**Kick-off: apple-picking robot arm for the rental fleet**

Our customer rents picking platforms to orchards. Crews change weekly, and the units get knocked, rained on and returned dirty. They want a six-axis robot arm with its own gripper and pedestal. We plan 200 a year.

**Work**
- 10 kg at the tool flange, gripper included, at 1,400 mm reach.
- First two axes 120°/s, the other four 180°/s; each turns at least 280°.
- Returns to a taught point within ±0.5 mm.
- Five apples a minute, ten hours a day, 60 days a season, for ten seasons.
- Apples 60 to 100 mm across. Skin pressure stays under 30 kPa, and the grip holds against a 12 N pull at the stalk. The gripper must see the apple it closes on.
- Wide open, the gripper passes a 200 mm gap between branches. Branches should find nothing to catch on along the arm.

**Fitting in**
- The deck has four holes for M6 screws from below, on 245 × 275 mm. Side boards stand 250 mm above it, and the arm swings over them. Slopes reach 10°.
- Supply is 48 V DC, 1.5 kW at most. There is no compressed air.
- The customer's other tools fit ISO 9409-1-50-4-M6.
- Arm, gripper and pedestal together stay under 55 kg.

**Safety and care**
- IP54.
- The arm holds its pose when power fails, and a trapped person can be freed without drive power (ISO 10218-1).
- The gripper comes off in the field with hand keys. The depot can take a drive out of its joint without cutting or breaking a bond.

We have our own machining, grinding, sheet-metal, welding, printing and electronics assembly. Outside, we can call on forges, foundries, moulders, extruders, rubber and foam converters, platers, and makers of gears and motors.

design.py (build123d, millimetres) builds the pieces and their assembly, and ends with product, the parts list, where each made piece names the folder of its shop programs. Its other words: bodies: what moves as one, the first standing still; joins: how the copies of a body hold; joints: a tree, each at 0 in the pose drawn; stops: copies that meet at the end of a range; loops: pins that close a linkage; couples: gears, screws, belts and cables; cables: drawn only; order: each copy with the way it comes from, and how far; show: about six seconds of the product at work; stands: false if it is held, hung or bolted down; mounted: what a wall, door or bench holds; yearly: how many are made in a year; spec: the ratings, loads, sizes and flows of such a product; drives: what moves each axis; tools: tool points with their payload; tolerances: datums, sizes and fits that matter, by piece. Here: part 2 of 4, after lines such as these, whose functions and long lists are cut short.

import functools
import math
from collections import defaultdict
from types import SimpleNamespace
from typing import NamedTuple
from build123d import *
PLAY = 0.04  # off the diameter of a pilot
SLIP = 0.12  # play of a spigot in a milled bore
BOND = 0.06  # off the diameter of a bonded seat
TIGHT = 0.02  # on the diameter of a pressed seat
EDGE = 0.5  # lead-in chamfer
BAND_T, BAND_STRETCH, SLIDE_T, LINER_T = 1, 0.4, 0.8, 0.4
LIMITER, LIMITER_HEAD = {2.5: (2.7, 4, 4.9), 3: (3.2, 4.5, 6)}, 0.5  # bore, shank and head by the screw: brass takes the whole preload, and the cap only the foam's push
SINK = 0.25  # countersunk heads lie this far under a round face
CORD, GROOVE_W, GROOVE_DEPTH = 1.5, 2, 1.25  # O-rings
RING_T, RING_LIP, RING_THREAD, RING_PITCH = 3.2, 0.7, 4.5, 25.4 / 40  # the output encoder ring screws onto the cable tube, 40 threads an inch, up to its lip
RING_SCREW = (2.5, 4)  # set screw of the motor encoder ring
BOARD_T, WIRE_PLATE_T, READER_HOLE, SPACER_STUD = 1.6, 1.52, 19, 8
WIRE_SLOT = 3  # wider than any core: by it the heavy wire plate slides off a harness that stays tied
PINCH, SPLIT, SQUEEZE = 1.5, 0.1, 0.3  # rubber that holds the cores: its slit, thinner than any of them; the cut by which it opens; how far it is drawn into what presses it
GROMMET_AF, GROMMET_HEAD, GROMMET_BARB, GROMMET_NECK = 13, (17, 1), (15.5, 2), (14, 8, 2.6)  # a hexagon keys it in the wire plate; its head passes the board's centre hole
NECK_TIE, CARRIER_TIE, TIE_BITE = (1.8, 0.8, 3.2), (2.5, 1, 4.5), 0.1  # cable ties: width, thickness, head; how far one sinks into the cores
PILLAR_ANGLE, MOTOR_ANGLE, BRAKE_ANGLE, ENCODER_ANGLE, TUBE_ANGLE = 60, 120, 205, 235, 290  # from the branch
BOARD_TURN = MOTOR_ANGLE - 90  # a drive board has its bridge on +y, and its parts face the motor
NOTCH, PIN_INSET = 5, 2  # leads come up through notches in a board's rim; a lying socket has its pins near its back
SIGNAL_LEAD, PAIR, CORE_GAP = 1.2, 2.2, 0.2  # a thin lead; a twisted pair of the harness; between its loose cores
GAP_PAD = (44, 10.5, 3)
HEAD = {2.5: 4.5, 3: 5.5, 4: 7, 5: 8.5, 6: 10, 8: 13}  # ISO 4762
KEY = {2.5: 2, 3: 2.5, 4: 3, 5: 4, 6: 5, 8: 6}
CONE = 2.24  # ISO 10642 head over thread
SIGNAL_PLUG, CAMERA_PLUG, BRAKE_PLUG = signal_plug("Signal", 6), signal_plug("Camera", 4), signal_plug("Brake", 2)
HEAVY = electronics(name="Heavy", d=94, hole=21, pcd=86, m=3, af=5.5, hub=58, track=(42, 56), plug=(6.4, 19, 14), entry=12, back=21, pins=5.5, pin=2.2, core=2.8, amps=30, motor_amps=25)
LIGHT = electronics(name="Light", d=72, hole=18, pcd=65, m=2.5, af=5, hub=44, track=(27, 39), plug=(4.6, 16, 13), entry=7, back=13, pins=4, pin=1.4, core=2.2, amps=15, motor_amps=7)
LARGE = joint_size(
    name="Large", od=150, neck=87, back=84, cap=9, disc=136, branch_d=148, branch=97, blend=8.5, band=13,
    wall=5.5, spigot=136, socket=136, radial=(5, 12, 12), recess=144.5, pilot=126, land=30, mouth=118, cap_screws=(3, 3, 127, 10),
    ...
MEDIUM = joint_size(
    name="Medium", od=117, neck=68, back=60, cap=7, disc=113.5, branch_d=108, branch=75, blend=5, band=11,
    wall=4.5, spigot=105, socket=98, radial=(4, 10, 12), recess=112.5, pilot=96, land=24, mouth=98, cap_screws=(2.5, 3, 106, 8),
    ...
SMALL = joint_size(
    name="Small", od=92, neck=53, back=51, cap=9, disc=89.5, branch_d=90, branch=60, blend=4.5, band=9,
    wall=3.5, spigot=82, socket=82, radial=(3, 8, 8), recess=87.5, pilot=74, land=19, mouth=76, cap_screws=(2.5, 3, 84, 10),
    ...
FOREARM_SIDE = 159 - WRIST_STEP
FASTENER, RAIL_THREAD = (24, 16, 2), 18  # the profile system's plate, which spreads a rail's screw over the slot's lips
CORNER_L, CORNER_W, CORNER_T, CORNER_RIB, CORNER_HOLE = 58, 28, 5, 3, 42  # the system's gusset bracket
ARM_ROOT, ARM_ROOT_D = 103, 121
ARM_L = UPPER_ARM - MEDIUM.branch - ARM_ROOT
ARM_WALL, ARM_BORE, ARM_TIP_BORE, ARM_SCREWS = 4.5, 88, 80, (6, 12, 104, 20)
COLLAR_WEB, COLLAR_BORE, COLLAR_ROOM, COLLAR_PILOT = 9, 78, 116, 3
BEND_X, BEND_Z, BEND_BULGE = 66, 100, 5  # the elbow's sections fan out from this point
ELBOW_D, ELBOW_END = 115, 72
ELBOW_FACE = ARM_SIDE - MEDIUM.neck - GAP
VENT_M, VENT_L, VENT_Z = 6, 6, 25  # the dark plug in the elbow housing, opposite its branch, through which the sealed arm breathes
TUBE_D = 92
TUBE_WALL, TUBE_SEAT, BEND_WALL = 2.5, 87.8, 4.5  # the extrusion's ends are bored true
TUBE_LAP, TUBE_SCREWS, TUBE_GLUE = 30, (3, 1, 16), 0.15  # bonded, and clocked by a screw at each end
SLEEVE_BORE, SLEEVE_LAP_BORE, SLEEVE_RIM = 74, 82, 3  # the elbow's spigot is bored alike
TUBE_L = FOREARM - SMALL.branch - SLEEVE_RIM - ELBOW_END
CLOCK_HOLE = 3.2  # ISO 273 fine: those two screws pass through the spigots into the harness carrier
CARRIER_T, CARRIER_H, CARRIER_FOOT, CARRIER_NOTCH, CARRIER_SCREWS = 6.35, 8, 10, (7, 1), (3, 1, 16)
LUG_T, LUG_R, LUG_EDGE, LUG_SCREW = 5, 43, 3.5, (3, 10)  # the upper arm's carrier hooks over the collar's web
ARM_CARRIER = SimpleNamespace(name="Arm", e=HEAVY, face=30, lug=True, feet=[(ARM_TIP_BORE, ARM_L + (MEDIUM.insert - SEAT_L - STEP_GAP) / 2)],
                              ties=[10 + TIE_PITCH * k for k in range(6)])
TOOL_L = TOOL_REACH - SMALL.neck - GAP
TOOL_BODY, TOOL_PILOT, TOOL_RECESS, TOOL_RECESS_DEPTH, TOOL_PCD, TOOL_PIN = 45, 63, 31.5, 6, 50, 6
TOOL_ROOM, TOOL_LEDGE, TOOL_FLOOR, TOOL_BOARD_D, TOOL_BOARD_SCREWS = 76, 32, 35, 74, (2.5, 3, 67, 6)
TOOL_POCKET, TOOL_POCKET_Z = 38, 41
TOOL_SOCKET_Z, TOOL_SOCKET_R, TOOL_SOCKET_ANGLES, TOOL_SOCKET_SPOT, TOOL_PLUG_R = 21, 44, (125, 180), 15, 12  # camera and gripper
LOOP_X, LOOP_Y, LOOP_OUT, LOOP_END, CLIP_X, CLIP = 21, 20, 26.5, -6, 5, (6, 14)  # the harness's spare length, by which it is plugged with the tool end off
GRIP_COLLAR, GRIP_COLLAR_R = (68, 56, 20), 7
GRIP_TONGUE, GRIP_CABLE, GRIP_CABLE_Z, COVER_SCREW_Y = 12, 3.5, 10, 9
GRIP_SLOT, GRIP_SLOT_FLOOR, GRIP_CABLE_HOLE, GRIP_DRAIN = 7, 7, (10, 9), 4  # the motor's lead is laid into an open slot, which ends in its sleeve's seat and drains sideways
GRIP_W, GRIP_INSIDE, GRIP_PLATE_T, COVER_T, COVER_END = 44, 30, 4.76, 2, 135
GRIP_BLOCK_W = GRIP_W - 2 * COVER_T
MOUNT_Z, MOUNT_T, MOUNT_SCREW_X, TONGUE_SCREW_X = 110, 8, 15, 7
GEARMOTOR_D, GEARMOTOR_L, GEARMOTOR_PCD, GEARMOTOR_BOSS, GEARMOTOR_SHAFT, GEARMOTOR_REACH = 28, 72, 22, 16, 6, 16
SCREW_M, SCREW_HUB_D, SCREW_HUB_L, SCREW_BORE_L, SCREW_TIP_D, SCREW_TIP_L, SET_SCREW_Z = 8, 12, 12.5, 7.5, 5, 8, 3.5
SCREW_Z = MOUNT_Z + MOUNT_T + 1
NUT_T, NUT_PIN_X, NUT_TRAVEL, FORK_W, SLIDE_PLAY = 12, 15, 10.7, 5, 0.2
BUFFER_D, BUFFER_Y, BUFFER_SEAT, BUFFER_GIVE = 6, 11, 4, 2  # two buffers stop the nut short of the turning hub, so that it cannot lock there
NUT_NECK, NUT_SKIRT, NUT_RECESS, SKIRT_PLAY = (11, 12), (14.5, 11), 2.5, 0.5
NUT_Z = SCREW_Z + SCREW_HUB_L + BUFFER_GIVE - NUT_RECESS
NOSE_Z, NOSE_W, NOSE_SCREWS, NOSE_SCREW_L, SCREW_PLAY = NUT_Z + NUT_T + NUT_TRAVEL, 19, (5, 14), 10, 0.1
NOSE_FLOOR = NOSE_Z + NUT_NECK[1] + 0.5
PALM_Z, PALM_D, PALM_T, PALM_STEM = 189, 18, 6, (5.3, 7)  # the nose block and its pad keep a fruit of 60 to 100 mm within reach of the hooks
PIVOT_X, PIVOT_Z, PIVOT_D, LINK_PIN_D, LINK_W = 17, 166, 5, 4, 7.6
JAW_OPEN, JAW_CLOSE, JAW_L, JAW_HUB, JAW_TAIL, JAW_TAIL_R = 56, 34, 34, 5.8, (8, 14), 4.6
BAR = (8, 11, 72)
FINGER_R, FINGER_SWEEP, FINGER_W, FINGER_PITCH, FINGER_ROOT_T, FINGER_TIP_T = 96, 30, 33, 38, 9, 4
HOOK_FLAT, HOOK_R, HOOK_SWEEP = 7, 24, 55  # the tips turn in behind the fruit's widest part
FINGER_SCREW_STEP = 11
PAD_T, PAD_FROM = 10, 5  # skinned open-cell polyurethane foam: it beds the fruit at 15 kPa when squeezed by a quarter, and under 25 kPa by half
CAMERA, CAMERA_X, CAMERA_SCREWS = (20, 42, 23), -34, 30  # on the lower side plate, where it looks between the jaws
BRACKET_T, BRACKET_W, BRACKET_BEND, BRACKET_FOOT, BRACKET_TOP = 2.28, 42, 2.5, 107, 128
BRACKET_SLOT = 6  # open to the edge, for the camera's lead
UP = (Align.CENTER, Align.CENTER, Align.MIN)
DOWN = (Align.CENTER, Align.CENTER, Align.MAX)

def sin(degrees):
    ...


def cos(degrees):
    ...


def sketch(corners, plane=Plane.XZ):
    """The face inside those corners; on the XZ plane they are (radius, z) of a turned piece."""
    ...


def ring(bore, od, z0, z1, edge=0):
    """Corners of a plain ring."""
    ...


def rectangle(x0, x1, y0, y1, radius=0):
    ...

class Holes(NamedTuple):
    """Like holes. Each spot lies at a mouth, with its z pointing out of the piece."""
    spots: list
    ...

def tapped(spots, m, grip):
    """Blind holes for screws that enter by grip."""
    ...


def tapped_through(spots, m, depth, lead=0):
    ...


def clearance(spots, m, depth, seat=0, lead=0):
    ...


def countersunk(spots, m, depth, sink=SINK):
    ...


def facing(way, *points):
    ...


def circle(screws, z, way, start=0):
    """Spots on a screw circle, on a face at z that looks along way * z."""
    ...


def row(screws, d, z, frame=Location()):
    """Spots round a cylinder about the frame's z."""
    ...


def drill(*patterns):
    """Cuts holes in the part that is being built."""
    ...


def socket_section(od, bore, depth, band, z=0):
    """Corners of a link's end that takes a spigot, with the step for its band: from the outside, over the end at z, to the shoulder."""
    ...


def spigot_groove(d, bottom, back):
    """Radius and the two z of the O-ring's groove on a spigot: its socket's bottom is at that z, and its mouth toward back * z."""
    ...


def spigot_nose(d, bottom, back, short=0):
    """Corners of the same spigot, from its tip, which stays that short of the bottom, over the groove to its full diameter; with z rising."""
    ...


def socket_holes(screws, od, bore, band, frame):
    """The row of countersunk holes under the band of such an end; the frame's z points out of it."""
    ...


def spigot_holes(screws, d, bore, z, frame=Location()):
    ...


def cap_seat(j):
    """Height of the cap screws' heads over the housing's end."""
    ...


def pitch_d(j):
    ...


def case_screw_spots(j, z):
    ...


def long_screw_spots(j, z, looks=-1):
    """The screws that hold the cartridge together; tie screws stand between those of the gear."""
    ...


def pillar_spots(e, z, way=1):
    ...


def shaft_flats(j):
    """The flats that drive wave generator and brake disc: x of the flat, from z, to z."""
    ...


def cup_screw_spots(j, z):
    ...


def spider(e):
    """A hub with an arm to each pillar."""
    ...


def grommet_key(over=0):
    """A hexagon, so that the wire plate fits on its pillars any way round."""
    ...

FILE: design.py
def wire_plate_outline(e):
    arms, key = spider(e), Rot(0, 0, TUBE_ANGLE) * grommet_key()
    with BuildSketch() as face:
        add(arms)
        add(key, mode=Mode.SUBTRACT)
        if e is HEAVY:  # the elbow's harness is tied on in the forearm, and cannot be drawn out of a closed plate
            with PolarLocations(e.hub / 2, 1, TUBE_ANGLE + 90):
                Rectangle(e.hub, WIRE_SLOT, mode=Mode.SUBTRACT)
    return face.sketch


def wire_plate_holes(e):
    return [clearance(pillar_spots(e, WIRE_PLATE_T), e.m, WIRE_PLATE_T)]


def make_wire_plate(e):
    with BuildPart() as plate:
        extrude(wire_plate_outline(e), WIRE_PLATE_T)
        drill(*wire_plate_holes(e))
    return plate.part


def board_sockets(j):
    """For the cable tube, the branch, motor, brake and encoders: plug, angle from the branch, radius of the socket's back, and 1 if it opens outward.
    They lie on the cap's side of the board, where a finger reaches them."""
    e, thin = j.e, j.e.lead_r - 5 - SIGNAL_PLUG.size[2]
    return [(j.run.harness, TUBE_ANGLE, j.run.entry + j.run.plug[2], -1), (e.harness, 0, e.back, 1), (e.motor, MOTOR_ANGLE, e.back, 1),
            (BRAKE_PLUG, BRAKE_ANGLE, thin, 1), (SIGNAL_PLUG, ENCODER_ANGLE, thin, 1)]


def on_board(angle):
    """An angle from the branch, as the side of the board with the parts sees it."""
    return BOARD_TURN + 180 - angle


def socket_pins(plug, angle, back, opens):
    """x, y and drill of a socket's pins on the board."""
    r, a = back + opens * PIN_INSET, on_board(angle)
    return [(r * cos(a) + y * sin(a), r * sin(a) - y * cos(a), d) for y, d in plug.pins]


def drive_board_outline(j):
    with BuildSketch() as face:
        Circle(j.e.d / 2)
        Circle(j.e.hole / 2, mode=Mode.SUBTRACT)
        for plug, angle, *_ in board_sockets(j)[1:]:
            with PolarLocations(j.e.d / 2, 1, on_board(angle)):
                RectangleRounded(2 * NOTCH, plug.size[1] + 1, 1.5, mode=Mode.SUBTRACT)
    return face.sketch


def power_pin_holes(pins):
    return [Holes(facing((0, 0, 1), (x, y, BOARD_T)), d, BOARD_T) for x, y, d in pins if d > 1]


def make_drive_board(j):
    with BuildPart() as board:
        extrude(drive_board_outline(j), BOARD_T)
        drill(Holes(circle((j.e.m, 3, j.e.pcd), BOARD_T, 1, on_board(PILLAR_ANGLE)), j.e.m + 0.2, BOARD_T),
              *power_pin_holes(pin for socket in board_sockets(j) for pin in socket_pins(*socket)))
    return board.part


# ================================================================ upper arm, along its z from the collar
COLLAR_GROOVE = spigot_groove(LARGE.socket, -LARGE.insert, 1)
ARM_GROOVE = spigot_groove(MEDIUM.socket, ARM_L + MEDIUM.insert, -1)


def collar_section():
    """z = 0 is the end of the shoulder's branch."""
    face, r = ARM_ROOT - LARGE.branch, (LARGE.socket - SLIP) / 2
    return [(COLLAR_ROOM / 2, -LARGE.insert + 0.5, EDGE), *spigot_nose(LARGE.socket, -LARGE.insert, 1, 0.5), (r, 0), (LARGE.branch_d / 2, 0), (LARGE.branch_d / 2, 1), (ARM_ROOT_D / 2 + 0.5, face),
            ((ARM_BORE - SLIP) / 2, face), ((ARM_BORE - SLIP) / 2, face + COLLAR_PILOT, EDGE), (COLLAR_BORE / 2, face + COLLAR_PILOT, 1),
            (COLLAR_BORE / 2, face - COLLAR_WEB, 1), (COLLAR_ROOM / 2, face - COLLAR_WEB)]


def collar_holes():
    return [clearance(circle(ARM_SCREWS, ARM_ROOT - LARGE.branch - COLLAR_WEB, -1), ARM_SCREWS[0], COLLAR_WEB),
            tapped(facing((0, 0, -1), (-LUG_R, 0, ARM_ROOT - LARGE.branch - COLLAR_WEB)), LUG_SCREW[0], LUG_SCREW[1] - LUG_T),
            spigot_holes(LARGE.radial, LARGE.socket, COLLAR_ROOM, -LARGE.band / 2)]


def make_arm_collar():
    with BuildPart() as collar:
        revolve(sketch(collar_section()), Axis.Z)
        drill(*collar_holes())
    return collar.part


def arm_radius(z):
    return (ARM_ROOT_D + (MEDIUM.branch_d - ARM_ROOT_D) * z / ARM_L) / 2


def arm_room():
    """Corners of the cored hollow, from the tip to the root."""
    return [(ARM_TIP_BORE / 2, ARM_L - 5), (arm_radius(ARM_L - 35) - ARM_WALL, ARM_L - 35), (arm_radius(50) - ARM_WALL, 50), (ARM_BORE / 2 - 2.5, 16)]


def upper_arm_section():
    tip, r = ARM_L + MEDIUM.insert - 0.5, (MEDIUM.socket - SLIP) / 2
    return [(ARM_BORE / 2, 0, EDGE), (ARM_ROOT_D / 2, 0), (MEDIUM.branch_d / 2, ARM_L), (r, ARM_L), *spigot_nose(MEDIUM.socket, ARM_L + MEDIUM.insert, -1, 0.5), (ARM_TIP_BORE / 2, tip), *arm_room(),
            (ARM_BORE / 2 - 2.5, COLLAR_PILOT + 1), (ARM_BORE / 2, COLLAR_PILOT + 1)]


def arm_carrier_hole():
    """In the spigot, where the elbow housing hides it."""
    (bore, z), = ARM_CARRIER.feet
    return countersunk(row(CARRIER_SCREWS, MEDIUM.socket - SLIP, z), CARRIER_SCREWS[0], (MEDIUM.socket - bore) / 2 + 0.3)


def upper_arm_holes():
    return [tapped(circle(ARM_SCREWS, 0, -1), ARM_SCREWS[0], ARM_SCREWS[3] - COLLAR_WEB), spigot_holes(MEDIUM.radial, MEDIUM.socket, ARM_TIP_BORE, ARM_L + MEDIUM.band / 2),
            arm_carrier_hole()]


def make_upper_arm():
    with BuildPart() as arm:
        revolve(sketch(upper_arm_section()), Axis.Z)
        drill(*upper_arm_holes())
    return arm.part


# ================================================================ elbow and forearm: z along the elbow's axis, x along the forearm
TUBE_START = Pos(ELBOW_END, 0, FOREARM_SIDE) * Rot(0, 90, 0) * Rot(0, 0, 180)
TUBE_BORE = TUBE_D - 2 * TUBE_WALL
SLEEVE_GROOVE = spigot_groove(SMALL.socket, SLEEVE_RIM + SMALL.insert, -1)


def bend_sections(d0, d1, thinner=0):
    """Ellipses that fan through the quarter turn, from diameter d0 at the joint to d1 at the tube, fuller on the outside of the bend."""
    faces = []
    for angle in range(0, 91, 15):
        t, swell = (1 - cos(2 * angle)) / 2, sin(2 * angle) ** 2
        r = (d0 + (d1 - d0) * t) / 2 + thinner * swell
        reach = BEND_X + (BEND_Z - FOREARM_SIDE - BEND_X) * t + BEND_BULGE / 2 * swell
        out = Vector(-cos(angle), 0, -sin(angle))
        with BuildSketch(Plane(Vector(BEND_X, 0, BEND_Z) + out * reach, x_dir=-out, z_dir=(-sin(angle), 0, cos(angle)))) as section:
            Ellipse(r + BEND_BULGE / 2 * swell, r)
        faces.append(section.sketch.face())
    return faces


@functools.cache
def elbow_bend(d0, d1, thinner=0):
    with BuildPart() as bend:
        loft(bend_sections(d0, d1, thinner))
    return bend.part


def elbow_room():
    with BuildPart() as room:
        add(elbow_bend(MEDIUM.spigot - 6, SLEEVE_BORE, (ELBOW_D - MEDIUM.spigot + 6) / 2 - BEND_WALL))
        with Locations((0, 0, BEND_Z)):
            Cylinder(MEDIUM.spigot / 2 - 3, ELBOW_FACE - BEND_Z, align=UP)
        with Locations(TUBE_START * Pos(0, 0, BEND_X - ELBOW_END)):
            Cylinder(SLEEVE_BORE / 2, ELBOW_END - BEND_X + TUBE_LAP, align=UP)
    return room.part


def clock_hole(z, frame=Location()):
    return Holes(row(TUBE_SCREWS, TUBE_SEAT, z, frame), CLOCK_HOLE, (TUBE_SEAT - SLEEVE_LAP_BORE) / 2 + 0.3, through=True)


def elbow_holes():
    return [socket_holes(MEDIUM.radial, ELBOW_D, MEDIUM.spigot, MEDIUM.band, Pos(0, 0, ELBOW_FACE)), clock_hole(TUBE_LAP / 2, TUBE_START)]


def make_elbow():
    spigot = (TUBE_SEAT - TUBE_GLUE) / 2
    with BuildPart() as elbow:
        add(elbow_bend(ELBOW_D, TUBE_D))
        add(elbow_bend(MEDIUM.spigot - 6, SLEEVE_BORE, (ELBOW_D - MEDIUM.spigot + 6) / 2 - BEND_WALL), mode=Mode.SUBTRACT)
        revolve(sketch([(MEDIUM.spigot / 2 - 3, BEND_Z), (ELBOW_D / 2, BEND_Z), *socket_section(ELBOW_D, MEDIUM.spigot, MEDIUM.insert, MEDIUM.band, ELBOW_FACE),
                        (MEDIUM.spigot / 2 - 3, ELBOW_FACE - MEDIUM.insert)]), Axis.Z)
        revolve(sketch([(SLEEVE_BORE / 2, BEND_X - ELBOW_END), (TUBE_D / 2, BEND_X - ELBOW_END), (TUBE_D / 2, 0), (spigot, 0), (spigot, TUBE_LAP, EDGE),
                        (SLEEVE_LAP_BORE / 2, TUBE_LAP), (SLEEVE_LAP_BORE / 2, SLEEVE_RIM), (SLEEVE_BORE / 2, SLEEVE_RIM)],
                       Plane(TUBE_START * Plane.XZ.location)), Axis((0, 0, FOREARM_SIDE), (1, 0, 0)))
        drill(*elbow_holes())
    return elbow.part


def forearm_holes():
    return [countersunk(row(TUBE_SCREWS, TUBE_D, TUBE_LAP / 2) + row(TUBE_SCREWS, TUBE_D, TUBE_L - TUBE_LAP / 2), TUBE_SCREWS[0], TUBE_WALL + 0.2, SINK / 2)]


def make_forearm_tube():
    seat, deep = TUBE_SEAT / 2, TUBE_LAP + 1
    with BuildPart() as tube:
        revolve(sketch([(seat, 0, EDGE), (TUBE_D / 2, 0), (TUBE_D / 2, TUBE_L), (seat, TUBE_L, EDGE), (seat, TUBE_L - deep), (TUBE_BORE / 2, TUBE_L - deep), (TUBE_BORE / 2, deep), (seat, deep)]), Axis.Z)
        drill(*forearm_holes())
    return tube.part


def sleeve_section():
    """z = 0 is the forearm tube's end."""
    glued, r, tip = (TUBE_SEAT - TUBE_GLUE) / 2, (SMALL.socket - SLIP) / 2, SLEEVE_RIM + SMALL.insert - 0.5
    return [(SLEEVE_LAP_BORE / 2, -TUBE_LAP, EDGE), (glued, -TUBE_LAP, 1), (glued, 0), (TUBE_D / 2, 0), (TUBE_D / 2, SLEEVE_RIM, 1), (r, SLEEVE_RIM),
            *spigot_nose(SMALL.socket, SLEEVE_RIM + SMALL.insert, -1, 0.5), (SLEEVE_BORE / 2, tip, EDGE), (SLEEVE_BORE / 2, 0), (SLEEVE_LAP_BORE / 2, -SLEEVE_RIM)]


def sleeve_holes():
    return [clock_hole(-TUBE_LAP / 2), spigot_holes(SMALL.radial, SMALL.socket, SLEEVE_BORE, SLEEVE_RIM + SMALL.band / 2)]


def make_forearm_sleeve():
    with BuildPart() as sleeve:
        revolve(sketch(sleeve_section()), Axis.Z)
        drill(*sleeve_holes())
    return sleeve.part


# ================================================================ harness carriers: they lie flat in their own frame, x along the link and y out from its axis
CARRIER_SEAT = Plane((0, CARRIER_T / 2, 0), x_dir=(0, 0, 1), z_dir=(0, -1, 0)).location


def foot_radius(bore):
    """A foot stands on its two edges in that bore."""
    return math.sqrt(bore ** 2 - CARRIER_T ** 2) / 2


def carrier_outline(c):
    back, end = c.face + CARRIER_H, c.feet[-1][1] + CARRIER_FOOT / 2
    start = -COLLAR_WEB - LUG_T if c.lug else c.feet[0][1] - CARRIER_FOOT / 2
    bar = sketch([(start, c.face, -2), (end, c.face, -2), (end, back), (start, back)], Plane.XY)
    with BuildSketch() as face:
        add(bar)
        for bore, x in c.feet:
            with Locations((x, back)):
                Rectangle(CARRIER_FOOT, foot_radius(bore) - back, align=(Align.CENTER, Align.MIN))
        if c.lug:
            with Locations((start, back)):
                Rectangle(LUG_T, LUG_R + LUG_EDGE - back, align=Align.MIN)
        with Locations(*[(x, back) for x in c.ties]):  # a notch keeps each tie in its place
            RectangleRounded(CARRIER_NOTCH[0], 2 * CARRIER_NOTCH[1], 0.8, mode=Mode.SUBTRACT)
    return face.sketch


def carrier_holes(c):
    feet = [tapped_through(facing((0, 1, 0), (x, foot_radius(bore), CARRIER_T / 2)), CARRIER_SCREWS[0], foot_radius(bore) - c.face) for bore, x in c.feet]
    return feet + [clearance(facing((-1, 0, 0), (-COLLAR_WEB - LUG_T, LUG_R, CARRIER_T / 2)), LUG_SCREW[0], LUG_T)] * c.lug


def make_carrier(c):
    with BuildPart() as carrier:
        extrude(carrier_outline(c), CARRIER_T, dir=(0, 0, 1))
        drill(*carrier_holes(c))
    return carrier.part


# ================================================================ tool end, from z = 0 at the joint to its flange
TOOL_MOUTH = Rot(180, 0, 0)


def tool_end_section():
    mouth = [(r, -z, *edge) for r, z, *edge in socket_section(SMALL.branch_d, SMALL.spigot, SMALL.insert, SMALL.band)]
    ledge = TOOL_BOARD_SCREWS[2] / 2 - 3.5
    return [(0, TOOL_POCKET_Z), (TOOL_POCKET / 2, TOOL_POCKET_Z), (TOOL_POCKET / 2, TOOL_FLOOR), (ledge, TOOL_FLOOR),
            (ledge, TOOL_LEDGE), (TOOL_ROOM / 2, TOOL_LEDGE), (TOOL_ROOM / 2, SMALL.insert), *mouth[::-1],
            (SMALL.branch_d / 2, TOOL_BODY, -4), (TOOL_PILOT / 2, TOOL_BODY), (TOOL_PILOT / 2, TOOL_L, EDGE), (TOOL_RECESS / 2, TOOL_L, EDGE),
            (TOOL_RECESS / 2, TOOL_L - TOOL_RECESS_DEPTH), (0, TOOL_L - TOOL_RECESS_DEPTH)]


def tool_socket_spots():
    return [Rot(0, 0, a) * Pos(TOOL_SOCKET_R, 0, TOOL_SOCKET_Z) * Rot(0, 90, 0) for a in TOOL_SOCKET_ANGLES]


def tool_board_spots(z):
    return circle(TOOL_BOARD_SCREWS, z, -1, 90)


def tool_end_holes():
    return [tapped(circle((6, 4, TOOL_PCD), TOOL_L, 1, 45), 6, 8), Holes(facing((0, 0, 1), (TOOL_PCD / 2, 0, TOOL_L)), TOOL_PIN + TIGHT, 7, ream=True),
            tapped(tool_board_spots(TOOL_LEDGE), TOOL_BOARD_SCREWS[0], TOOL_BOARD_SCREWS[3] - BOARD_T),
            tapped_through(tool_socket_spots(), 10, TOOL_SOCKET_R - TOOL_ROOM / 2 + 0.5),
            socket_holes(SMALL.radial, SMALL.branch_d, SMALL.spigot, SMALL.band, TOOL_MOUTH)]


def make_tool_end():
    with BuildPart() as end:
        revolve(sketch(tool_end_section()), Axis.Z)
        with Locations(*tool_socket_spots()):
            Cylinder(TOOL_SOCKET_SPOT / 2, 3, align=UP, mode=Mode.SUBTRACT)
        drill(*tool_end_holes())
    return end.part


def tool_inlet_pins():
    return [(LOOP_END - LIGHT.plug[2] + PIN_INSET, LOOP_Y - y, d) for y, d in LIGHT.harness.pins]


def make_tool_board():
    with BuildPart() as board:
        Cylinder(TOOL_BOARD_D / 2, BOARD_T, align=UP)
        drill(Holes(circle(TOOL_BOARD_SCREWS, BOARD_T, 1, -90), TOOL_BOARD_SCREWS[0] + 0.2, BOARD_T), *power_pin_holes(tool_inlet_pins()))
    return board.part


# ================================================================ gripper
TONGUE_Z, MOUNT_MID, TONGUE_W = GRIP_COLLAR[2] + GRIP_TONGUE / 2, MOUNT_Z + MOUNT_T / 2, GRIP_INSIDE - PLAY
PLATE_SCREW_POINTS = [(-TONGUE_SCREW_X, TONGUE_Z), (TONGUE_SCREW_X, TONGUE_Z), (-MOUNT_SCREW_X, MOUNT_MID), (MOUNT_SCREW_X, MOUNT_MID)]
JAW_FRAME = Plane((PIVOT_X, 0, PIVOT_Z), x_dir=(sin(JAW_OPEN), 0, cos(JAW_OPEN)), z_dir=(0, 1, 0)).location
NUT_PIN = Vector(NUT_PIN_X, 0, NUT_Z + NUT_T / 2)
TAIL_PIN = (JAW_FRAME * Pos(*JAW_TAIL)).position
LINK_L = (TAIL_PIN - NUT_PIN).length


def block_holes(z, xs, ys):
    """Threads in a block for the two plates and the two covers."""
    holes = [tapped([s for way in (1, -1) for s in facing((0, way, 0), *[(x, way * GRIP_INSIDE / 2, z) for x in xs])], 4, 10 - GRIP_PLATE_T)]
    return holes + [tapped([s for way in (1, -1) for s in facing((way, 0, 0), *[(way * GRIP_BLOCK_W / 2, y, z) for y in ys])], 3, 6 - COVER_T)]

def grip_collar_holes():
    return [clearance(circle((6, 4, TOOL_PCD), GRIP_COLLAR[2], 1, 45), 6, GRIP_COLLAR[2], 8, GRIP_TONGUE),
            Holes(facing((-1, 0, 0), (-GRIP_COLLAR[0] / 2, 0, GRIP_CABLE_Z)), *GRIP_CABLE_HOLE),
            Holes(facing((0, 1, 0), (0, GRIP_COLLAR[1] / 2, GRIP_SLOT_FLOOR + GRIP_DRAIN / 2 - 0.5)), GRIP_DRAIN, GRIP_COLLAR[1] / 2),
            Holes(facing((0, 0, -1), (TOOL_PCD / 2, 0, 0)), TOOL_PIN - TIGHT, 7, ream=True),
            *block_holes(TONGUE_Z, (-TONGUE_SCREW_X, TONGUE_SCREW_X), (-COVER_SCREW_Y, COVER_SCREW_Y))]


def make_gripper_collar():
    with BuildPart() as collar:
        with BuildSketch():
            RectangleRounded(*GRIP_COLLAR[:2], GRIP_COLLAR_R)
        extrude(amount=GRIP_COLLAR[2])
        with Locations((0, 0, GRIP_COLLAR[2])):
            Box(GRIP_BLOCK_W, TONGUE_W, GRIP_TONGUE, align=UP)
        chamfer(collar.edges().filter_by(Axis.X).group_by(Axis.Z)[-1], EDGE)
        Cylinder((TOOL_RECESS - PLAY) / 2, TOOL_RECESS_DEPTH - 2, align=DOWN)
        chamfer(collar.edges().group_by(Axis.Z)[0], EDGE)
        with BuildSketch(Plane.XY.offset(GRIP_SLOT_FLOOR)):
            with Locations((-GRIP_COLLAR[0] / 2, 0)):
                SlotCenterToCenter(GRIP_COLLAR[0], GRIP_SLOT)
        extrude(amount=GRIP_COLLAR[2] + GRIP_TONGUE, mode=Mode.SUBTRACT)
        drill(*grip_collar_holes())
    return collar.part


def grip_plate_outline():
    """The plates lie flat in their own frame, with y along the gripper."""
    tip = PIVOT_Z + 7
    return [(-GRIP_W / 2, GRIP_COLLAR[2]), (GRIP_W / 2, GRIP_COLLAR[2]), (GRIP_W / 2, PIVOT_Z - 20), (GRIP_W / 2 + 2, PIVOT_Z - 8), (GRIP_W / 2 + 2, tip, -7),
            (-GRIP_W / 2 - 2, tip, -7), (-GRIP_W / 2 - 2, PIVOT_Z - 8), (-GRIP_W / 2, PIVOT_Z - 20)]


def grip_plate_holes():
    return [countersunk(facing((0, 0, 1), *[(x, y, GRIP_PLATE_T) for x, y in PLATE_SCREW_POINTS]), 4, GRIP_PLATE_T, 0),
            countersunk(facing((0, 0, 1), *[(0, NOSE_Z + z, GRIP_PLATE_T) for z in NOSE_SCREWS]), 3, GRIP_PLATE_T, 0),
            Holes(facing((0, 0, 1), *[(x, PIVOT_Z, GRIP_PLATE_T) for x in (-PIVOT_X, PIVOT_X)]), PIVOT_D - TIGHT, GRIP_PLATE_T, ream=True, through=True)]


def make_gripper_plate():
    with BuildPart() as plate:
        extrude(sketch(grip_plate_outline(), Plane.XY), GRIP_PLATE_T, dir=(0, 0, 1))
        drill(*grip_plate_holes())
    return plate.part


def cover_outline():
    return rectangle(-GRIP_INSIDE / 2 + 0.2, GRIP_INSIDE / 2 - 0.2, GRIP_COLLAR[2] + 0.3, COVER_END, 1)


def cover_holes():
    return [clearance(facing((0, 0, 1), (-COVER_SCREW_Y, TONGUE_Z, COVER_T), (COVER_SCREW_Y, TONGUE_Z, COVER_T), (0, MOUNT_MID, COVER_T)), 3, COVER_T)]


def make_gripper_cover():
    with BuildPart() as cover:
        extrude(sketch(cover_outline(), Plane.XY), COVER_T, dir=(0, 0, 1))
        drill(*cover_holes())
    return cover.part


def motor_mount_holes():
    top = MOUNT_Z + MOUNT_T
    return [clearance(circle((3, 4, GEARMOTOR_PCD), top, 1, 45), 3, MOUNT_T, 3.5), Holes(facing((0, 0, 1), (0, 0, top)), GEARMOTOR_SHAFT + 1, MOUNT_T, through=True),
            Holes(facing((0, 0, 1), *[(0, y, top) for y in (-BUFFER_Y, BUFFER_Y)]), BUFFER_D - 0.2, BUFFER_SEAT), *block_holes(MOUNT_MID, (-MOUNT_SCREW_X, MOUNT_SCREW_X), (0,))]


def make_motor_mount():
    with BuildPart() as mount:
        with Locations((0, 0, MOUNT_Z)):
            Box(GRIP_BLOCK_W, GRIP_INSIDE, MOUNT_T, align=UP)
            Cylinder((GEARMOTOR_BOSS + SLIP) / 2, 2.5, align=UP, mode=Mode.SUBTRACT)
        drill(*motor_mount_holes())
    return mount.part


def nose_holes():
    bore, depth = NUT_NECK[0] + SKIRT_PLAY, NOSE_FLOOR - NOSE_Z
    return [Holes(facing((0, 0, -1), (0, 0, NOSE_Z)), SCREW_TIP_D + 0.1, depth + SCREW_TIP_L + 1, seat=(bore, depth), ream=True), Holes(facing((0, 0, 1), (0, 0, PALM_Z)), PALM_STEM[0] - 0.3, PALM_STEM[1] + 1),
            tapped([s for way in (1, -1) for s in facing((0, way, 0), *[(0, way * GRIP_INSIDE / 2, NOSE_Z + z) for z in NOSE_SCREWS])], 3, NOSE_SCREW_L - GRIP_PLATE_T)]


def make_nose_block():
    with BuildPart() as nose:
        with Locations((0, 0, NOSE_Z)):
            Box(NOSE_W, GRIP_INSIDE, PALM_Z - NOSE_Z, align=UP)
        drill(*nose_holes())
    return nose.part


def lead_screw_section():
    """z = 0 is the hub's thrust face."""
    end, root = NOSE_FLOOR - SCREW_Z - SCREW_PLAY, SCREW_M / 2 - 0.9
    return [(0, SCREW_BORE_L), (GEARMOTOR_SHAFT / 2 + 0.01, SCREW_BORE_L), (GEARMOTOR_SHAFT / 2 + 0.01, 0), (SCREW_HUB_D / 2, 0, 0.3), (SCREW_HUB_D / 2, SCREW_HUB_L, 0.3), (root, SCREW_HUB_L), (root, SCREW_HUB_L + 2.5),
            (SCREW_M / 2, SCREW_HUB_L + 2.5), (SCREW_M / 2, end, 0.8), (SCREW_TIP_D / 2, end), (SCREW_TIP_D / 2, end + SCREW_TIP_L, EDGE), (0, end + SCREW_TIP_L)]


def lead_screw_holes():
    return [tapped_through(facing((1, 0, 0), (SCREW_HUB_D / 2, 0, SET_SCREW_Z)), 3, 3.6)]


def make_lead_screw():
    with BuildPart() as screw:
        revolve(sketch(lead_screw_section()), Axis.Z)
        drill(*lead_screw_holes())
    return screw.part


NUT_W, NUT_H, NUT_FORK_X = GRIP_BLOCK_W - 1, GRIP_INSIDE - SLIDE_PLAY, NUT_PIN_X - 7


def nut_holes():
    return [tapped_through(facing((0, 0, 1), (0, 0, NUT_Z + NUT_T + NUT_NECK[1])), SCREW_M, NUT_NECK[1] + NUT_T - NUT_RECESS),
            Holes(facing((0, 0, -1), (0, 0, NUT_Z - NUT_SKIRT[1])), SCREW_HUB_D + SKIRT_PLAY, NUT_SKIRT[1] + NUT_RECESS),
            Holes(facing((0, 1, 0), *[(x, NUT_H / 2, NUT_PIN.Z) for x in (-NUT_PIN_X, NUT_PIN_X)]), LINK_PIN_D - TIGHT, NUT_H, ream=True, through=True)]


def make_drive_nut():
    with BuildPart() as nut:
        with Locations((0, 0, NUT_Z)):
            Box(NUT_W, NUT_H, NUT_T, align=UP)
            Cylinder(NUT_NECK[0] / 2, NUT_T + NUT_NECK[1], align=UP)
            Cylinder(NUT_SKIRT[0] / 2, NUT_SKIRT[1], align=DOWN)
        with BuildSketch(Plane.XY.offset(NUT_Z)):
            with PolarLocations(NUT_FORK_X + 10, 2):
                SlotOverall(20, FORK_W)
        extrude(amount=NUT_T, mode=Mode.SUBTRACT)
        drill(*nut_holes())
    return nut.part


def link_holes():
    return [Holes(facing((0, 0, 1), *[(x, 0, GRIP_PLATE_T) for x in (0, LINK_L)]), LINK_PIN_D + 0.1, GRIP_PLATE_T, ream=True, through=True)]


def make_link():
    with BuildPart() as link:
        with BuildSketch():
            with Locations((LINK_L / 2, 0)):
                SlotCenterToCenter(LINK_L, LINK_W)
        extrude(amount=GRIP_PLATE_T)
        drill(*link_holes())
    return link.part


JAW_H = GRIP_INSIDE - 2 * SLIDE_PLAY


def jaw_holes():
    return [Holes(facing((0, 0, 1), (0, 0, JAW_H / 2)), PIVOT_D + 0.1, JAW_H, ream=True, through=True),
            Holes(facing((0, 0, 1), (*JAW_TAIL, JAW_H / 2)), LINK_PIN_D - 0.03, JAW_H, ream=True, through=True)]


def finger_screw_spots():
    return facing((-1, 0, 0), *[(JAW_L - BAR[0], 0, way * (FINGER_PITCH / 2 + step)) for way in (1, -1) for step in (0, FINGER_SCREW_STEP)])


def make_jaw():
    """x runs from the pivot to the finger bar, +y is outward."""
    with BuildPart() as jaw:
        with BuildSketch():
            Circle(JAW_HUB)
            with Locations(JAW_TAIL):
                Circle(JAW_TAIL_R)
            Polygon((0, -JAW_HUB), (JAW_L - BAR[0], -BAR[1] / 2), (JAW_L - BAR[0], BAR[1] / 2), (JAW_TAIL[0] + JAW_TAIL_R * sin(40), JAW_TAIL[1] + JAW_TAIL_R * cos(40)),
                    (JAW_TAIL[0] - JAW_TAIL_R * sin(57), JAW_TAIL[1] + JAW_TAIL_R * cos(57)), (-JAW_HUB * sin(57), JAW_HUB * cos(57)), align=None)
        extrude(amount=JAW_H / 2, both=True)
        with Locations((JAW_L - BAR[0] / 2, 0, 0)):
            Box(*BAR)
        with BuildSketch():  # fork for the link
            Polygon((-10, JAW_HUB - 0.5), (JAW_TAIL[0] + 6, JAW_HUB + 1), (JAW_TAIL[0] + 6, 25), (-10, 25), align=None)
        extrude(amount=FORK_W / 2 + SLIDE_PLAY, both=True, mode=Mode.SUBTRACT)
        drill(*jaw_holes(), clearance(finger_screw_spots(), 3, BAR[0]))
    return jaw.part


def finger_point(angle, out=0):
    """A point on the finger's hollow face, or that far behind it."""
    return (FINGER_R + out) * sin(angle), (FINGER_R + out) * cos(angle) - FINGER_R - FINGER_ROOT_T / 2


def hook_point(angle, out=0):
    """The same on the hook, which begins after a short flat at the angle where the finger's curve ends."""
    x, y = finger_point(FINGER_SWEEP, -HOOK_R)
    return x + HOOK_FLAT * cos(FINGER_SWEEP) + (HOOK_R + out) * sin(FINGER_SWEEP + angle), y - HOOK_FLAT * sin(FINGER_SWEEP) + (HOOK_R + out) * cos(FINGER_SWEEP + angle)


def finger_line(start, root, tip):
    """Draws a line along the finger from the angle start, from root to tip behind its hollow face."""
    ThreePointArc(finger_point(start, root), finger_point((start + FINGER_SWEEP) / 2, (root + tip) / 2), finger_point(FINGER_SWEEP, tip))
    Line(finger_point(FINGER_SWEEP, tip), hook_point(0, tip))
    ThreePointArc(*[hook_point(share * HOOK_SWEEP, tip) for share in (0, 0.5, 1)])


def make_finger():
    with BuildPart() as finger:
        with BuildSketch():
            with BuildLine():
                finger_line(0, 0, 0)
                finger_line(0, FINGER_ROOT_T, FINGER_TIP_T)
                ThreePointArc(hook_point(HOOK_SWEEP), hook_point(HOOK_SWEEP + 4, FINGER_TIP_T / 2), hook_point(HOOK_SWEEP, FINGER_TIP_T))
                Line(finger_point(0, FINGER_ROOT_T), finger_point(0))
            make_face()
        extrude(amount=FINGER_W / 2, both=True)
        drill(Holes(facing((-1, 0, 0), *[(0, 0, k * FINGER_SCREW_STEP) for k in (-1, 0, 1)]), 2.3, 10))  # three, so that it fits either place on the bar
    return finger.part


def make_finger_pad():
    with BuildPart() as pad:
        with BuildSketch():
            with BuildLine():
                for out in (0, -PAD_T):
                    finger_line(PAD_FROM, out, out)
                Line(finger_point(PAD_FROM), finger_point(PAD_FROM, -PAD_T))
                Line(hook_point(HOOK_SWEEP), hook_point(HOOK_SWEEP, -PAD_T))
            make_face()
        extrude(amount=FINGER_W / 2, both=True)
    return pad.part


def camera_spots(z):
    return facing((0, 0, -1), *[(CAMERA_X, y, z) for y in (-CAMERA_SCREWS / 2, CAMERA_SCREWS / 2)])


BRACKET_SEAT, BRACKET_END = -GRIP_INSIDE / 2 - GRIP_PLATE_T, CAMERA_X - CAMERA[0] / 2  # camera and bracket are drawn with -x away from the plate


def bracket_holes():
    under = BRACKET_TOP - BRACKET_T
    return [clearance(facing((-1, 0, 0), *[(BRACKET_SEAT - BRACKET_T, y, MOUNT_MID) for y in (-MOUNT_SCREW_X, MOUNT_SCREW_X)]), 4, BRACKET_T), clearance(camera_spots(under), 3, BRACKET_T)]


def bracket_slot():
    with BuildSketch() as face:
        with Locations((BRACKET_END, 0)):
            SlotCenterToCenter(2 * (CAMERA_X - BRACKET_END), BRACKET_SLOT)
    return face.sketch


def make_camera_bracket():
    x = BRACKET_SEAT
    with BuildPart() as bracket:
        extrude(sketch([(x, BRACKET_FOOT), (x, BRACKET_TOP, -BRACKET_BEND - BRACKET_T), (BRACKET_END, BRACKET_TOP), (BRACKET_END, BRACKET_TOP - BRACKET_T),
                        (x - BRACKET_T, BRACKET_TOP - BRACKET_T, -BRACKET_BEND), (x - BRACKET_T, BRACKET_FOOT)]), BRACKET_W / 2, both=True)
        extrude(Pos(0, 0, BRACKET_TOP) * bracket_slot(), -BRACKET_T, mode=Mode.SUBTRACT)
        drill(*bracket_holes())
    return bracket.part


# ================================================================ bought parts
def key_socket(af, z, depth):
    with BuildSketch(Plane.XY.offset(z - depth)) as face:
        RegularPolygon(af / 2, 6, major_radius=False)
    extrude(face.sketch, depth, mode=Mode.SUBTRACT)


def make_cap_screw(m, length):
    with BuildPart() as screw:
        revolve(sketch([(0, -length), (m / 2, -length, 0.12 * m), (m / 2, 0), (HEAD[m] / 2, 0), (HEAD[m] / 2, m, 0.08 * m), (0, m)]), Axis.Z)
        key_socket(KEY[m], m, 0.55 * m)
    return screw.part


def make_countersunk_screw(m, length):
    with BuildPart() as screw:
        revolve(sketch([(0, -length), (m / 2, -length, 0.1 * m), (m / 2, (1 - CONE) * m / 2), (CONE * m / 2, 0), (0, 0)]), Axis.Z)
        key_socket({3: 2, 4: 2.5, 5: 3}[m], 0, 0.42 * m)
    return screw.part


def make_button_screw(m, length):
    r, high = {3: 2.85, 4: 3.8, 6: 5.25}[m], 0.55 * m
    with BuildPart() as screw:
        revolve(sketch([(0, -length), (m / 2, -length, 0.1 * m), (m / 2, 0), (r, 0), (r, 0.15 * high), (0.8 * r, 0.65 * high), (0.48 * r, high), (0, high)]), Axis.Z)
        key_socket({3: 2, 4: 2.5, 6: 4}[m], high, 0.35 * m)
    return screw.part


def make_tapping_screw():
    with BuildPart() as screw:
        revolve(sketch([(0, -16), (0.3, -16), (1.45, -13.7), (1.45, 0), (2.75, 0), (2.75, 2.4, 0.9), (0, 2.4)]), Axis.Z)
        for size in ((3, 0.7), (0.7, 3)):
            with Locations((0, 0, 2.4)):
                Box(*size, 1.3, align=DOWN, mode=Mode.SUBTRACT)
    return screw.part


def make_set_screw(m, length):
    with BuildPart() as screw:
        revolve(sketch([(0, -length), (m / 2, -length, 0.12 * m), (m / 2, 0), (0, 0)]), Axis.Z)
        key_socket({2.5: 1.3, 3: 1.5}[m], 0, 1.2)
    return screw.part


def make_lock_nut():
    with BuildPart() as nut:
        with BuildSketch():
            RegularPolygon(6.5, 6, major_radius=False)
            Circle(4, mode=Mode.SUBTRACT)
        extrude(amount=6.8)
        revolve(sketch([(4, 6.8), (6.1, 6.8), (6.1, 9.2, 0.9), (4, 9.2)]), Axis.Z)
    return nut.part


def make_dowel(d, length):
    with BuildPart() as pin:
        revolve(sketch([(0, 0), (d / 2, 0, d / 10), (d / 2, length, d / 10), (0, length)]), Axis.Z)
    return pin.part


def make_grooved_pin(d, length):
    """Three grooves in the upper half throw up ridges that bite into the hole."""
    with BuildPart() as pin:
        add(make_dowel(d, length))
        with Locations((0, 0, length)):
            with PolarLocations(d / 2, 3):
                Box(0.8, 0.4, length / 2, align=DOWN, mode=Mode.SUBTRACT)
    return pin.part


def make_cable_sleeve():
    """Slit along one side: it is opened over the gripper's lead, and grips it once it is pushed into the collar."""
    bore, shank = GRIP_CABLE / 2, GRIP_CABLE_HOLE[0] / 2 + 0.3
    with BuildPart() as sleeve:
        revolve(sketch([(bore, -8), (shank, -8, 0.8), (shank, 0), (shank + 1.2, 0), (shank + 1.2, 1.5), (bore + 1, 5), (bore, 5)]), Axis.Z)
        Box(0.1, 2 * shank, 20, align=(Align.CENTER, Align.MIN, Align.CENTER), mode=Mode.SUBTRACT)
    return sleeve.part


def make_palm_pad():
    stem, deep = PALM_STEM[0] / 2, PALM_STEM[1]
    with BuildPart() as pad:
        revolve(sketch([(0, -deep), (stem, -deep, 0.8), (stem, 0), (PALM_D / 2, 0), (PALM_D / 2, PALM_T, -3), (0, PALM_T)]), Axis.Z)
    return pad.part


def make_hammer_nut():
    """z = 0 bears under the slot's lips; y lies across the slot."""
    with BuildPart() as nut:
        extrude(sketch([(-8, -4.2, 1.8), (8, -4.2, 1.8), (8, 0), (3.9, 0), (3.9, 1.6), (-3.9, 1.6), (-3.9, 0), (-8, 0)], Plane.YZ), 3.9, both=True)
        Hole(3)
    return nut.part


def make_fastener_plate():
    with BuildPart() as plate:
        with BuildSketch():
            RectangleRounded(*FASTENER[:2], 2)
            Circle(3.1, mode=Mode.SUBTRACT)
        extrude(amount=FASTENER[2])
    return plate.part


def corner_spots():
    return [Pos(CORNER_HOLE, 0, CORNER_T), Pos(CORNER_T, 0, CORNER_HOLE) * Rot(0, 90, 0)]


def make_corner_bracket():
    """Its flanges lie along x and z, with a rib on each side."""
    with BuildPart() as bracket:
        extrude(sketch([(0, 0, 1), (CORNER_L, 0), (CORNER_L, CORNER_T), (CORNER_T, CORNER_L), (0, CORNER_L)]), CORNER_W / 2, both=True)
        with Locations((CORNER_T, 0, CORNER_T)):
            Box(CORNER_L, CORNER_W - 2 * CORNER_RIB, CORNER_L, align=(Align.MIN, Align.CENTER, Align.MIN), mode=Mode.SUBTRACT)
        drill(clearance(corner_spots(), 6, CORNER_T))
    return bracket.part


def make_gap_pad():
    """Soft, so that the transistors and shunts sink into it."""
    with BuildPart() as pad:
        Box(*GAP_PAD, align=(Align.CENTER, Align.MIN, Align.MIN))
    return pad.part


def make_vent_plug():
    with BuildPart() as plug:
        Cylinder(VENT_M / 2, VENT_L, align=DOWN)
        with BuildSketch():
            RegularPolygon(VENT_M / 4, 6, major_radius=False)
        extrude(amount=-VENT_L / 2, mode=Mode.SUBTRACT)
    return plug.part


def make_harness_clip():
    with BuildPart() as clip:
        Box(*CLIP, LIGHT.plug[0], align=UP)
        with BuildSketch(Plane.YZ):
            with Locations((0, LIGHT.plug[0] / 2)):
                SlotOverall(LIGHT.row, LIGHT.core)
        extrude(amount=CLIP[0], both=True, mode=Mode.SUBTRACT)
    return clip.part


def make_pillar(e, length, stud):
    with BuildPart() as pillar:
        with BuildSketch():
            RegularPolygon(e.af / 2, 6, major_radius=False)
        extrude(amount=length)
        Cylinder(e.m / 2, stud, align=DOWN)
        with Locations((0, 0, length)):
            Cylinder(e.m / 2, min(6, length - 1), align=DOWN, mode=Mode.SUBTRACT)
    return pillar.part


def make_washer(bore, od, thickness):
    with BuildPart() as washer:
        revolve(sketch(ring(bore, od, 0, thickness)), Axis.Z)
    return washer.part


def make_o_ring(bore, cord=CORD):
    with BuildPart() as seal:
        Torus((bore + cord) / 2, cord / 2)
    return seal.part


def make_limiter(j):
    """It stands on the housing at z = 0; its knurl is not drawn."""
    (bore, shank, head), top = [d / 2 for d in LIMITER[j.cap_screws[0]]], cap_seat(j)
    with BuildPart() as limiter:
        revolve(sketch([(bore, 0), (shank, 0), (shank, top - LIMITER_HEAD), (head, top - LIMITER_HEAD), (head, top), (bore, top)]), Axis.Z)
    return limiter.part


def make_liner(j):
    """Keeps the twisting harness off the metal."""
    bore = j.tube[0] - 2 * j.tube[1]
    with BuildPart() as liner:
        revolve(sketch(ring(bore - 2 * LINER_T, bore - BOND, j.web_front, j.tracks)), Axis.Z)
    return liner.part


def make_circlip(j):
    groove, thickness = j.clip
    with BuildPart() as clip:
        with BuildSketch():
            with Locations((-0.5, 0)):
                Circle(groove / 2 + 3)
            with Locations(*[(groove / 2 + 2.4, y) for y in (-3, 3)]):
                Circle(2.3)
                Circle(1, mode=Mode.SUBTRACT)
            Circle(groove / 2, mode=Mode.SUBTRACT)
            Rectangle(groove, 1.6, align=(Align.MIN, Align.CENTER), mode=Mode.SUBTRACT)
        extrude(amount=thickness)
    return clip.part


def make_bearing_outer(bore, od, width):
    """The outer ring with its seals."""
    mid, ball = (bore + od) / 4, (od - bore) / 8
    with BuildPart() as outer:
        revolve(sketch([(od / 2, 0, 0.3), (od / 2, width, 0.3), (mid + 0.8 * ball, width), (mid + 0.8 * ball, width - 0.3), (mid - 0.7 * ball, width - 0.3), (mid - 0.7 * ball, width - 0.7),
                        (mid + 0.8 * ball, width - 0.7), *[(mid + r * ball, width / 2 + z * ball) for r, z in ((0.8, 0.7), (1, 0.3), (1, -0.3), (0.8, -0.7))], (mid + 0.8 * ball, 0.7),
                        (mid - 0.7 * ball, 0.7), (mid - 0.7 * ball, 0.3), (mid + 0.8 * ball, 0.3), (mid + 0.8 * ball, 0)]), Axis.Z)
    return outer.part


def make_bearing_inner(bore, od, width):
    """The inner ring with its balls."""
    mid, ball = (bore + od) / 4, (od - bore) / 8
    with BuildPart() as inner:
        revolve(sketch([(bore / 2, 0, 0.3), (mid - 0.8 * ball, 0), (mid - 0.8 * ball, width), (bore / 2, width, 0.3)]), Axis.Z)
        with Locations((0, 0, width / 2)):
            with PolarLocations(mid - 0.03, 12):
                Sphere(ball)
    return inner.part


def roller_race(j, play):
    """Corners round the crossed rollers, from the front to the back."""
    r, z, half = j.race / 2 + play, (j.roller_front + j.cup_base) / 2, j.roller[2] / 8
    return [(r, z - half), (r + half, z), (r, z + half)]


def make_roller_outer(j):
    r, front, m, rim = j.roller[1] / 2, j.roller_front, j.long_screws[0], j.recess / 2 - 0.3
    flange = [(r, j.case_front), (rim, j.case_front, 0.3), (rim, j.case_face, 0.3), (r, j.case_face)] if j.hat else []
    with BuildPart() as outer:
        revolve(sketch([(r, front, EDGE), *flange, (r, j.cup_base, EDGE), (j.race / 2 + 0.1, j.cup_base), *roller_race(j, 0.1)[::-1], (j.race / 2 + 0.1, front)]), Axis.Z)
        drill(clearance(long_screw_spots(j, front), m, j.roller[2], m), *[clearance(case_screw_spots(j, j.case_front), j.case_m, j.hat)] * bool(j.hat))
    return outer.part


def roller_threads(j):
    (m, _, _, length), (cup_m, _, _, cup_length) = j.flange_screws, j.cup_screws
    return [Holes(circle(j.flange_screws, -j.stand, -1), m, deep := length - j.web + m + 2, deep), Holes(cup_screw_spots(j, j.cup_base), cup_m, deep := cup_length - j.boss[2] - j.clamp_t + 1.5, deep)]


def roller_o_ring(j):
    return j.roller[0] + 4


def make_roller_inner(j):
    groove = (roller_o_ring(j) + CORD - GROOVE_W) / 2
    with BuildPart() as inner:
        revolve(sketch([(j.roller[0] / 2, -j.stand, 0.3), (groove, -j.stand), (groove, GROOVE_DEPTH - j.stand), (groove + GROOVE_W, GROOVE_DEPTH - j.stand), (groove + GROOVE_W, -j.stand),
                        (j.race / 2, -j.stand, 0.3), *roller_race(j, 0), (j.race / 2, j.cup_base, 0.3), (j.roller[0] / 2, j.cup_base, 0.3)]), Axis.Z)
        drill(*roller_threads(j))
    return inner.part


def make_ring_gear(j):
    """The fine teeth are drawn as smooth faces."""
    with BuildPart() as gear:
        revolve(sketch(ring(1.002 * pitch_d(j), j.ring_d, j.ring_front, j.ring_back, EDGE)), Axis.Z)
        drill(clearance(circle(j.gear_screws, j.ring_front, -1), j.gear_screws[0], j.ring_w))
    return gear.part


def make_flexspline(j):
    r, t, (bore, boss, thick), base = 0.4985 * pitch_d(j), 0.01 * pitch_d(j), j.boss, j.cup_base
    with BuildPart() as cup:
        revolve(sketch([(bore / 2, base), (boss / 2, base), (boss / 2, base + 1), (r - t / 2, base + 1, -3 * t), (r - t / 2, j.ring_front - 1), (r, j.ring_front), (r, j.ring_back - 0.3),
                        (r - 1.5 * t, j.ring_back - 0.3), (r - 1.5 * t, base + 1 + t, -2 * t), (boss / 2, base + 1 + t), (boss / 2, base + thick), (bore / 2, base + thick)]), Axis.Z)
        drill(Holes(cup_screw_spots(j, base + thick), j.cup_screws[0] + 0.3, thick))
    return cup.part


def d_bore(d, flat, z, length):
    """Cuts a bore with one flat."""
    with BuildSketch(Plane.XY.offset(z)) as face:
        Circle(d / 2)
        with Locations((d - flat + 0.02, 0)):
            Rectangle(d, d, mode=Mode.SUBTRACT)
    extrude(face.sketch, length, mode=Mode.SUBTRACT)


def make_wave_generator(j):
    """The cam in its flexible ball bearing; it is oval by a few tenths, drawn round."""
    ball, mid, z = 0.07 * pitch_d(j), 0.41 * pitch_d(j), j.ring_front
    with BuildPart() as cam:
        with Locations((0, 0, z)):
            Cylinder(0.482 * pitch_d(j), j.ring_w - 0.3, align=UP)
            Cylinder(j.front[0] / 2 + 1, j.ring_w, align=UP)
        revolve(sketch(ring(2 * mid - 0.8 * ball, 2 * mid + 0.8 * ball, z, z + j.ring_w / 2)), Axis.Z, mode=Mode.SUBTRACT)
        with Locations((0, 0, z + j.ring_w / 2)):
            with PolarLocations(mid, 23):
                Sphere(ball / 2)
        d_bore(j.nose, j.flat, z, j.ring_w)
    return cam.part


def make_shaft_seal(shaft, od, width):
    """Its lip looks toward the grease, at z = 0."""
    r, lip = od / 2, shaft / 2
    with BuildPart() as seal:
        revolve(sketch([(r, 0, 0.3), (r, width, 0.3), (lip + 0.8, width), (lip, 1.2), (lip, 0.8), (lip + 1, 0.4), (lip + 1.6, width - 1.2), (r - 1, width - 1.2), (r - 1, 0)]), Axis.Z)
    return seal.part


def make_stator_stack(j):
    with BuildPart() as stack:
        revolve(sketch([(j.stator_bore / 2, 0), (j.stator / 2, 0, 0.2), (j.stator / 2, j.stack, 0.2), (j.stator_bore / 2, j.stack)]), Axis.Z)
        with PolarLocations(j.stator_bore / 2, j.slots):
            Box(2.4, 1.2, j.stack, align=UP, mode=Mode.SUBTRACT)
    return stack.part


def make_stator_windings(j):
    bore, od = j.stator_bore + 2.6, j.stator - 2 * j.rim
    with BuildPart() as coils:
        for z in (-j.end_turn, j.stack):
            revolve(sketch(ring(bore, od, z, z + j.end_turn, 0.25 * j.end_turn)), Axis.Z)
        with Locations((0, 0, -j.end_turn), (0, 0, j.stack + j.end_turn)):
            with PolarLocations(j.coil_r, j.slots, 180 / j.slots):
                Box((od - bore) / 2 + 2, 1, j.end_turn, mode=Mode.SUBTRACT)
    return coils.part


def make_rotor(j):
    r = j.stator_bore / 2 - 0.6
    with BuildPart() as rotor:
        revolve(sketch(ring(j.rotor_bore, 2 * r, -2, j.stack + 2, 0.3)), Axis.Z)
        with Locations((0, 0, -2)):
            with PolarLocations(r, j.poles):
                Box(r - j.rotor_bore / 2, 0.5, j.stack + 4, align=UP, mode=Mode.SUBTRACT)
    return rotor.part


def make_brake_body(j):
    """Pressure plate, spacers, armature and coil, drawn closed on the disc."""
    bore, m = j.brake_seat + 6, j.brake_screws[0]
    with BuildPart() as body:
        revolve(sketch(ring(bore, j.brake_d, 0, 1.5)), Axis.Z)
        revolve(sketch([(bore / 2, 3.7), (j.brake_d / 2 - 0.4, 3.7), (j.brake_d / 2 - 0.4, 5.5), (j.brake_d / 2, 5.5), (j.brake_d / 2, j.brake_l, 0.4), (bore / 2, j.brake_l)]), Axis.Z)
        with Locations(*circle(j.brake_screws, 0, 1, PILLAR_ANGLE)):
            Cylinder(m / 2 + 1.3, 4, align=UP)
        drill(clearance(circle(j.brake_screws, j.brake_l, 1, PILLAR_ANGLE), m, j.brake_l))
    return body.part


def make_brake_disc(j):
    with BuildPart() as disc:
        with Locations((0, 0, 1)):
            Cylinder(j.brake_seat / 2 + 2.5, j.brake_l - 0.5, align=UP)
        with Locations((0, 0, 1.6)):
            Cylinder(j.brake_screws[2] / 2 - j.brake_screws[0] / 2 - 2, 2, align=UP)
        d_bore(j.brake_seat, j.flat, 0, j.brake_l + 1)
    return disc.part


def ring_screw_hole(j):
    hub, flat = j.e.track[0] / 2 + 3, shaft_flats(j)[1][0]
    return Holes(facing((1, 0, 0), (hub, 0, (j.brake_back + 0.5 + j.shaft_back) / 2)), RING_SCREW[0], hub - flat, hub - flat)


def make_motor_encoder_ring(j):
    """It sits against the brake disc's hub, and a set screw holds it on the shaft's flat."""
    low, inner, r = j.brake_back + 0.5, j.e.track[0] / 2 + 1, j.e.track[1] / 2
    with BuildPart() as track:
        revolve(sketch([(0, low), (inner + 2, low, 0.3), (inner + 2, j.shaft_back), (r, j.shaft_back, 0.3), (r, j.tracks), (inner, j.tracks), (inner, j.shaft_back), (0, j.shaft_back)]), Axis.Z)
        d_bore(j.brake_seat, j.flat, low, j.tracks - low)
        drill(ring_screw_hole(j))
    return track.part


def make_output_encoder_ring(j):
    """A pin spanner turns it by the two holes."""
    thread, lip, r, low = j.tube[0] / 2, j.tube[0] / 2 - j.tube[1], j.e.track[0] / 2, j.tracks - RING_T
    with BuildPart() as track:
        revolve(sketch([(thread, low), (r, low, 0.3), (r, j.tracks), (lip, j.tracks), (lip, j.tube_back), (thread, j.tube_back)]), Axis.Z)
        drill(Holes(circle((0, 2, j.tube[0] + 4.5), j.tracks, 1), 2, RING_T))
    return track.part


def make_encoder_reader(e):
    with BuildPart() as reader:
        extrude(spider(e), BOARD_T)
        with Locations(*[Rot(0, 0, a) * Pos(e.track[0] / 2 + 0.5, 0, 0) for a in (0, 120, 240)]):  # each head spans both tracks
            Box(9, 5, 0.8, align=DOWN)
        Hole(READER_HOLE / 2)
        drill(clearance(pillar_spots(e, BOARD_T), e.m, BOARD_T))
    return reader.part


def make_grommet(e):
    """It opens over the harness's four cores, and a tie round its neck draws it shut on them, so that their twist ends here and not in the plug."""
    (head, head_t), (barb, barb_t), (wide, thick, neck_h) = GROMMET_HEAD, GROMMET_BARB, GROMMET_NECK
    with BuildPart() as grommet:
        extrude(grommet_key(SQUEEZE), WIRE_PLATE_T, dir=(0, 0, 1))
        Cone(GROMMET_AF / 2 - EDGE, barb / 2, barb_t, align=DOWN)
        with Locations((0, 0, WIRE_PLATE_T)):
            Cylinder(head / 2, head_t, align=UP)
        with BuildSketch(Plane.XY.offset(WIRE_PLATE_T + head_t)):
            Ellipse(thick / 2, wide / 2)
        extrude(amount=neck_h)
        with BuildSketch():
            SlotOverall(e.row, PINCH, rotation=90)
            Rectangle(SPLIT, head, align=(Align.CENTER, Align.MIN))
        extrude(amount=head, both=True, mode=Mode.SUBTRACT)
    return grommet.part


def make_neck_tie():
    """Drawn tight into the grommet's neck, with its head away from the plug."""
    (width, t, head), x, y = NECK_TIE, GROMMET_NECK[1] / 2 - SQUEEZE, GROMMET_NECK[0] / 2 - SQUEEZE
    with BuildPart() as tie:
        with BuildSketch():
            Ellipse(x + t, y + t)
            Ellipse(x, y, mode=Mode.SUBTRACT)
        extrude(amount=width / 2, both=True)
        with Locations((-x - (t + head) / 2, 0, 0)):
            Box(head, head, head)
    return tie.part

def make_carrier_tie(c):
    """Drawn tight round the carrier's notch and the four cores; x = 0 is the edge that they lie on."""
    (width, t, head), side, back = CARRIER_TIE, c.e.core + PAIR, CARRIER_NOTCH[1] - CARRIER_H
    half = [(back, CARRIER_T / 2), (0, CARRIER_T / 2), (side - TIE_BITE, side / 2 - TIE_BITE, -PAIR / 2)]
    bundle = sketch([(x, -y, *r) for x, y, *r in half] + half[::-1], Plane.XY)
    with BuildPart() as tie:
        with BuildSketch():
            add(bundle)
            offset(amount=t)
            add(bundle, mode=Mode.SUBTRACT)
        extrude(amount=width / 2, both=True)
        with Locations((back / 2, (CARRIER_T + head) / 2, 0)):
            Box(head, head, head)
    return tie.part


def keyed(across, along, wall=0):
    """A connector's outline, keyed by two cut corners."""
    x, y = across / 2 - wall, along / 2 - wall
    return sketch([(-x, -y), (x, -y), (x, y, 0.6 * x), (-x, y, 0.6 * x)], Plane.XY)


def make_socket(across, along, high):
    """A board socket that opens toward +z."""
    with BuildPart() as socket:
        extrude(keyed(across, along), high / 2, dir=(0, 0, 1))
        extrude(Pos(0, 0, 1) * keyed(across, along, 0.7), high, dir=(0, 0, 1), mode=Mode.SUBTRACT)
    return socket.part


def make_plug(across, along, high):
    with BuildPart() as plug:
        extrude(Pos(0, 0, 1) * keyed(across, along, 0.7), high / 2 - 1, dir=(0, 0, 1))
        extrude(Pos(0, 0, high / 2) * keyed(across - 0.2, along - 0.2), high / 2, dir=(0, 0, 1))
    return plug.part
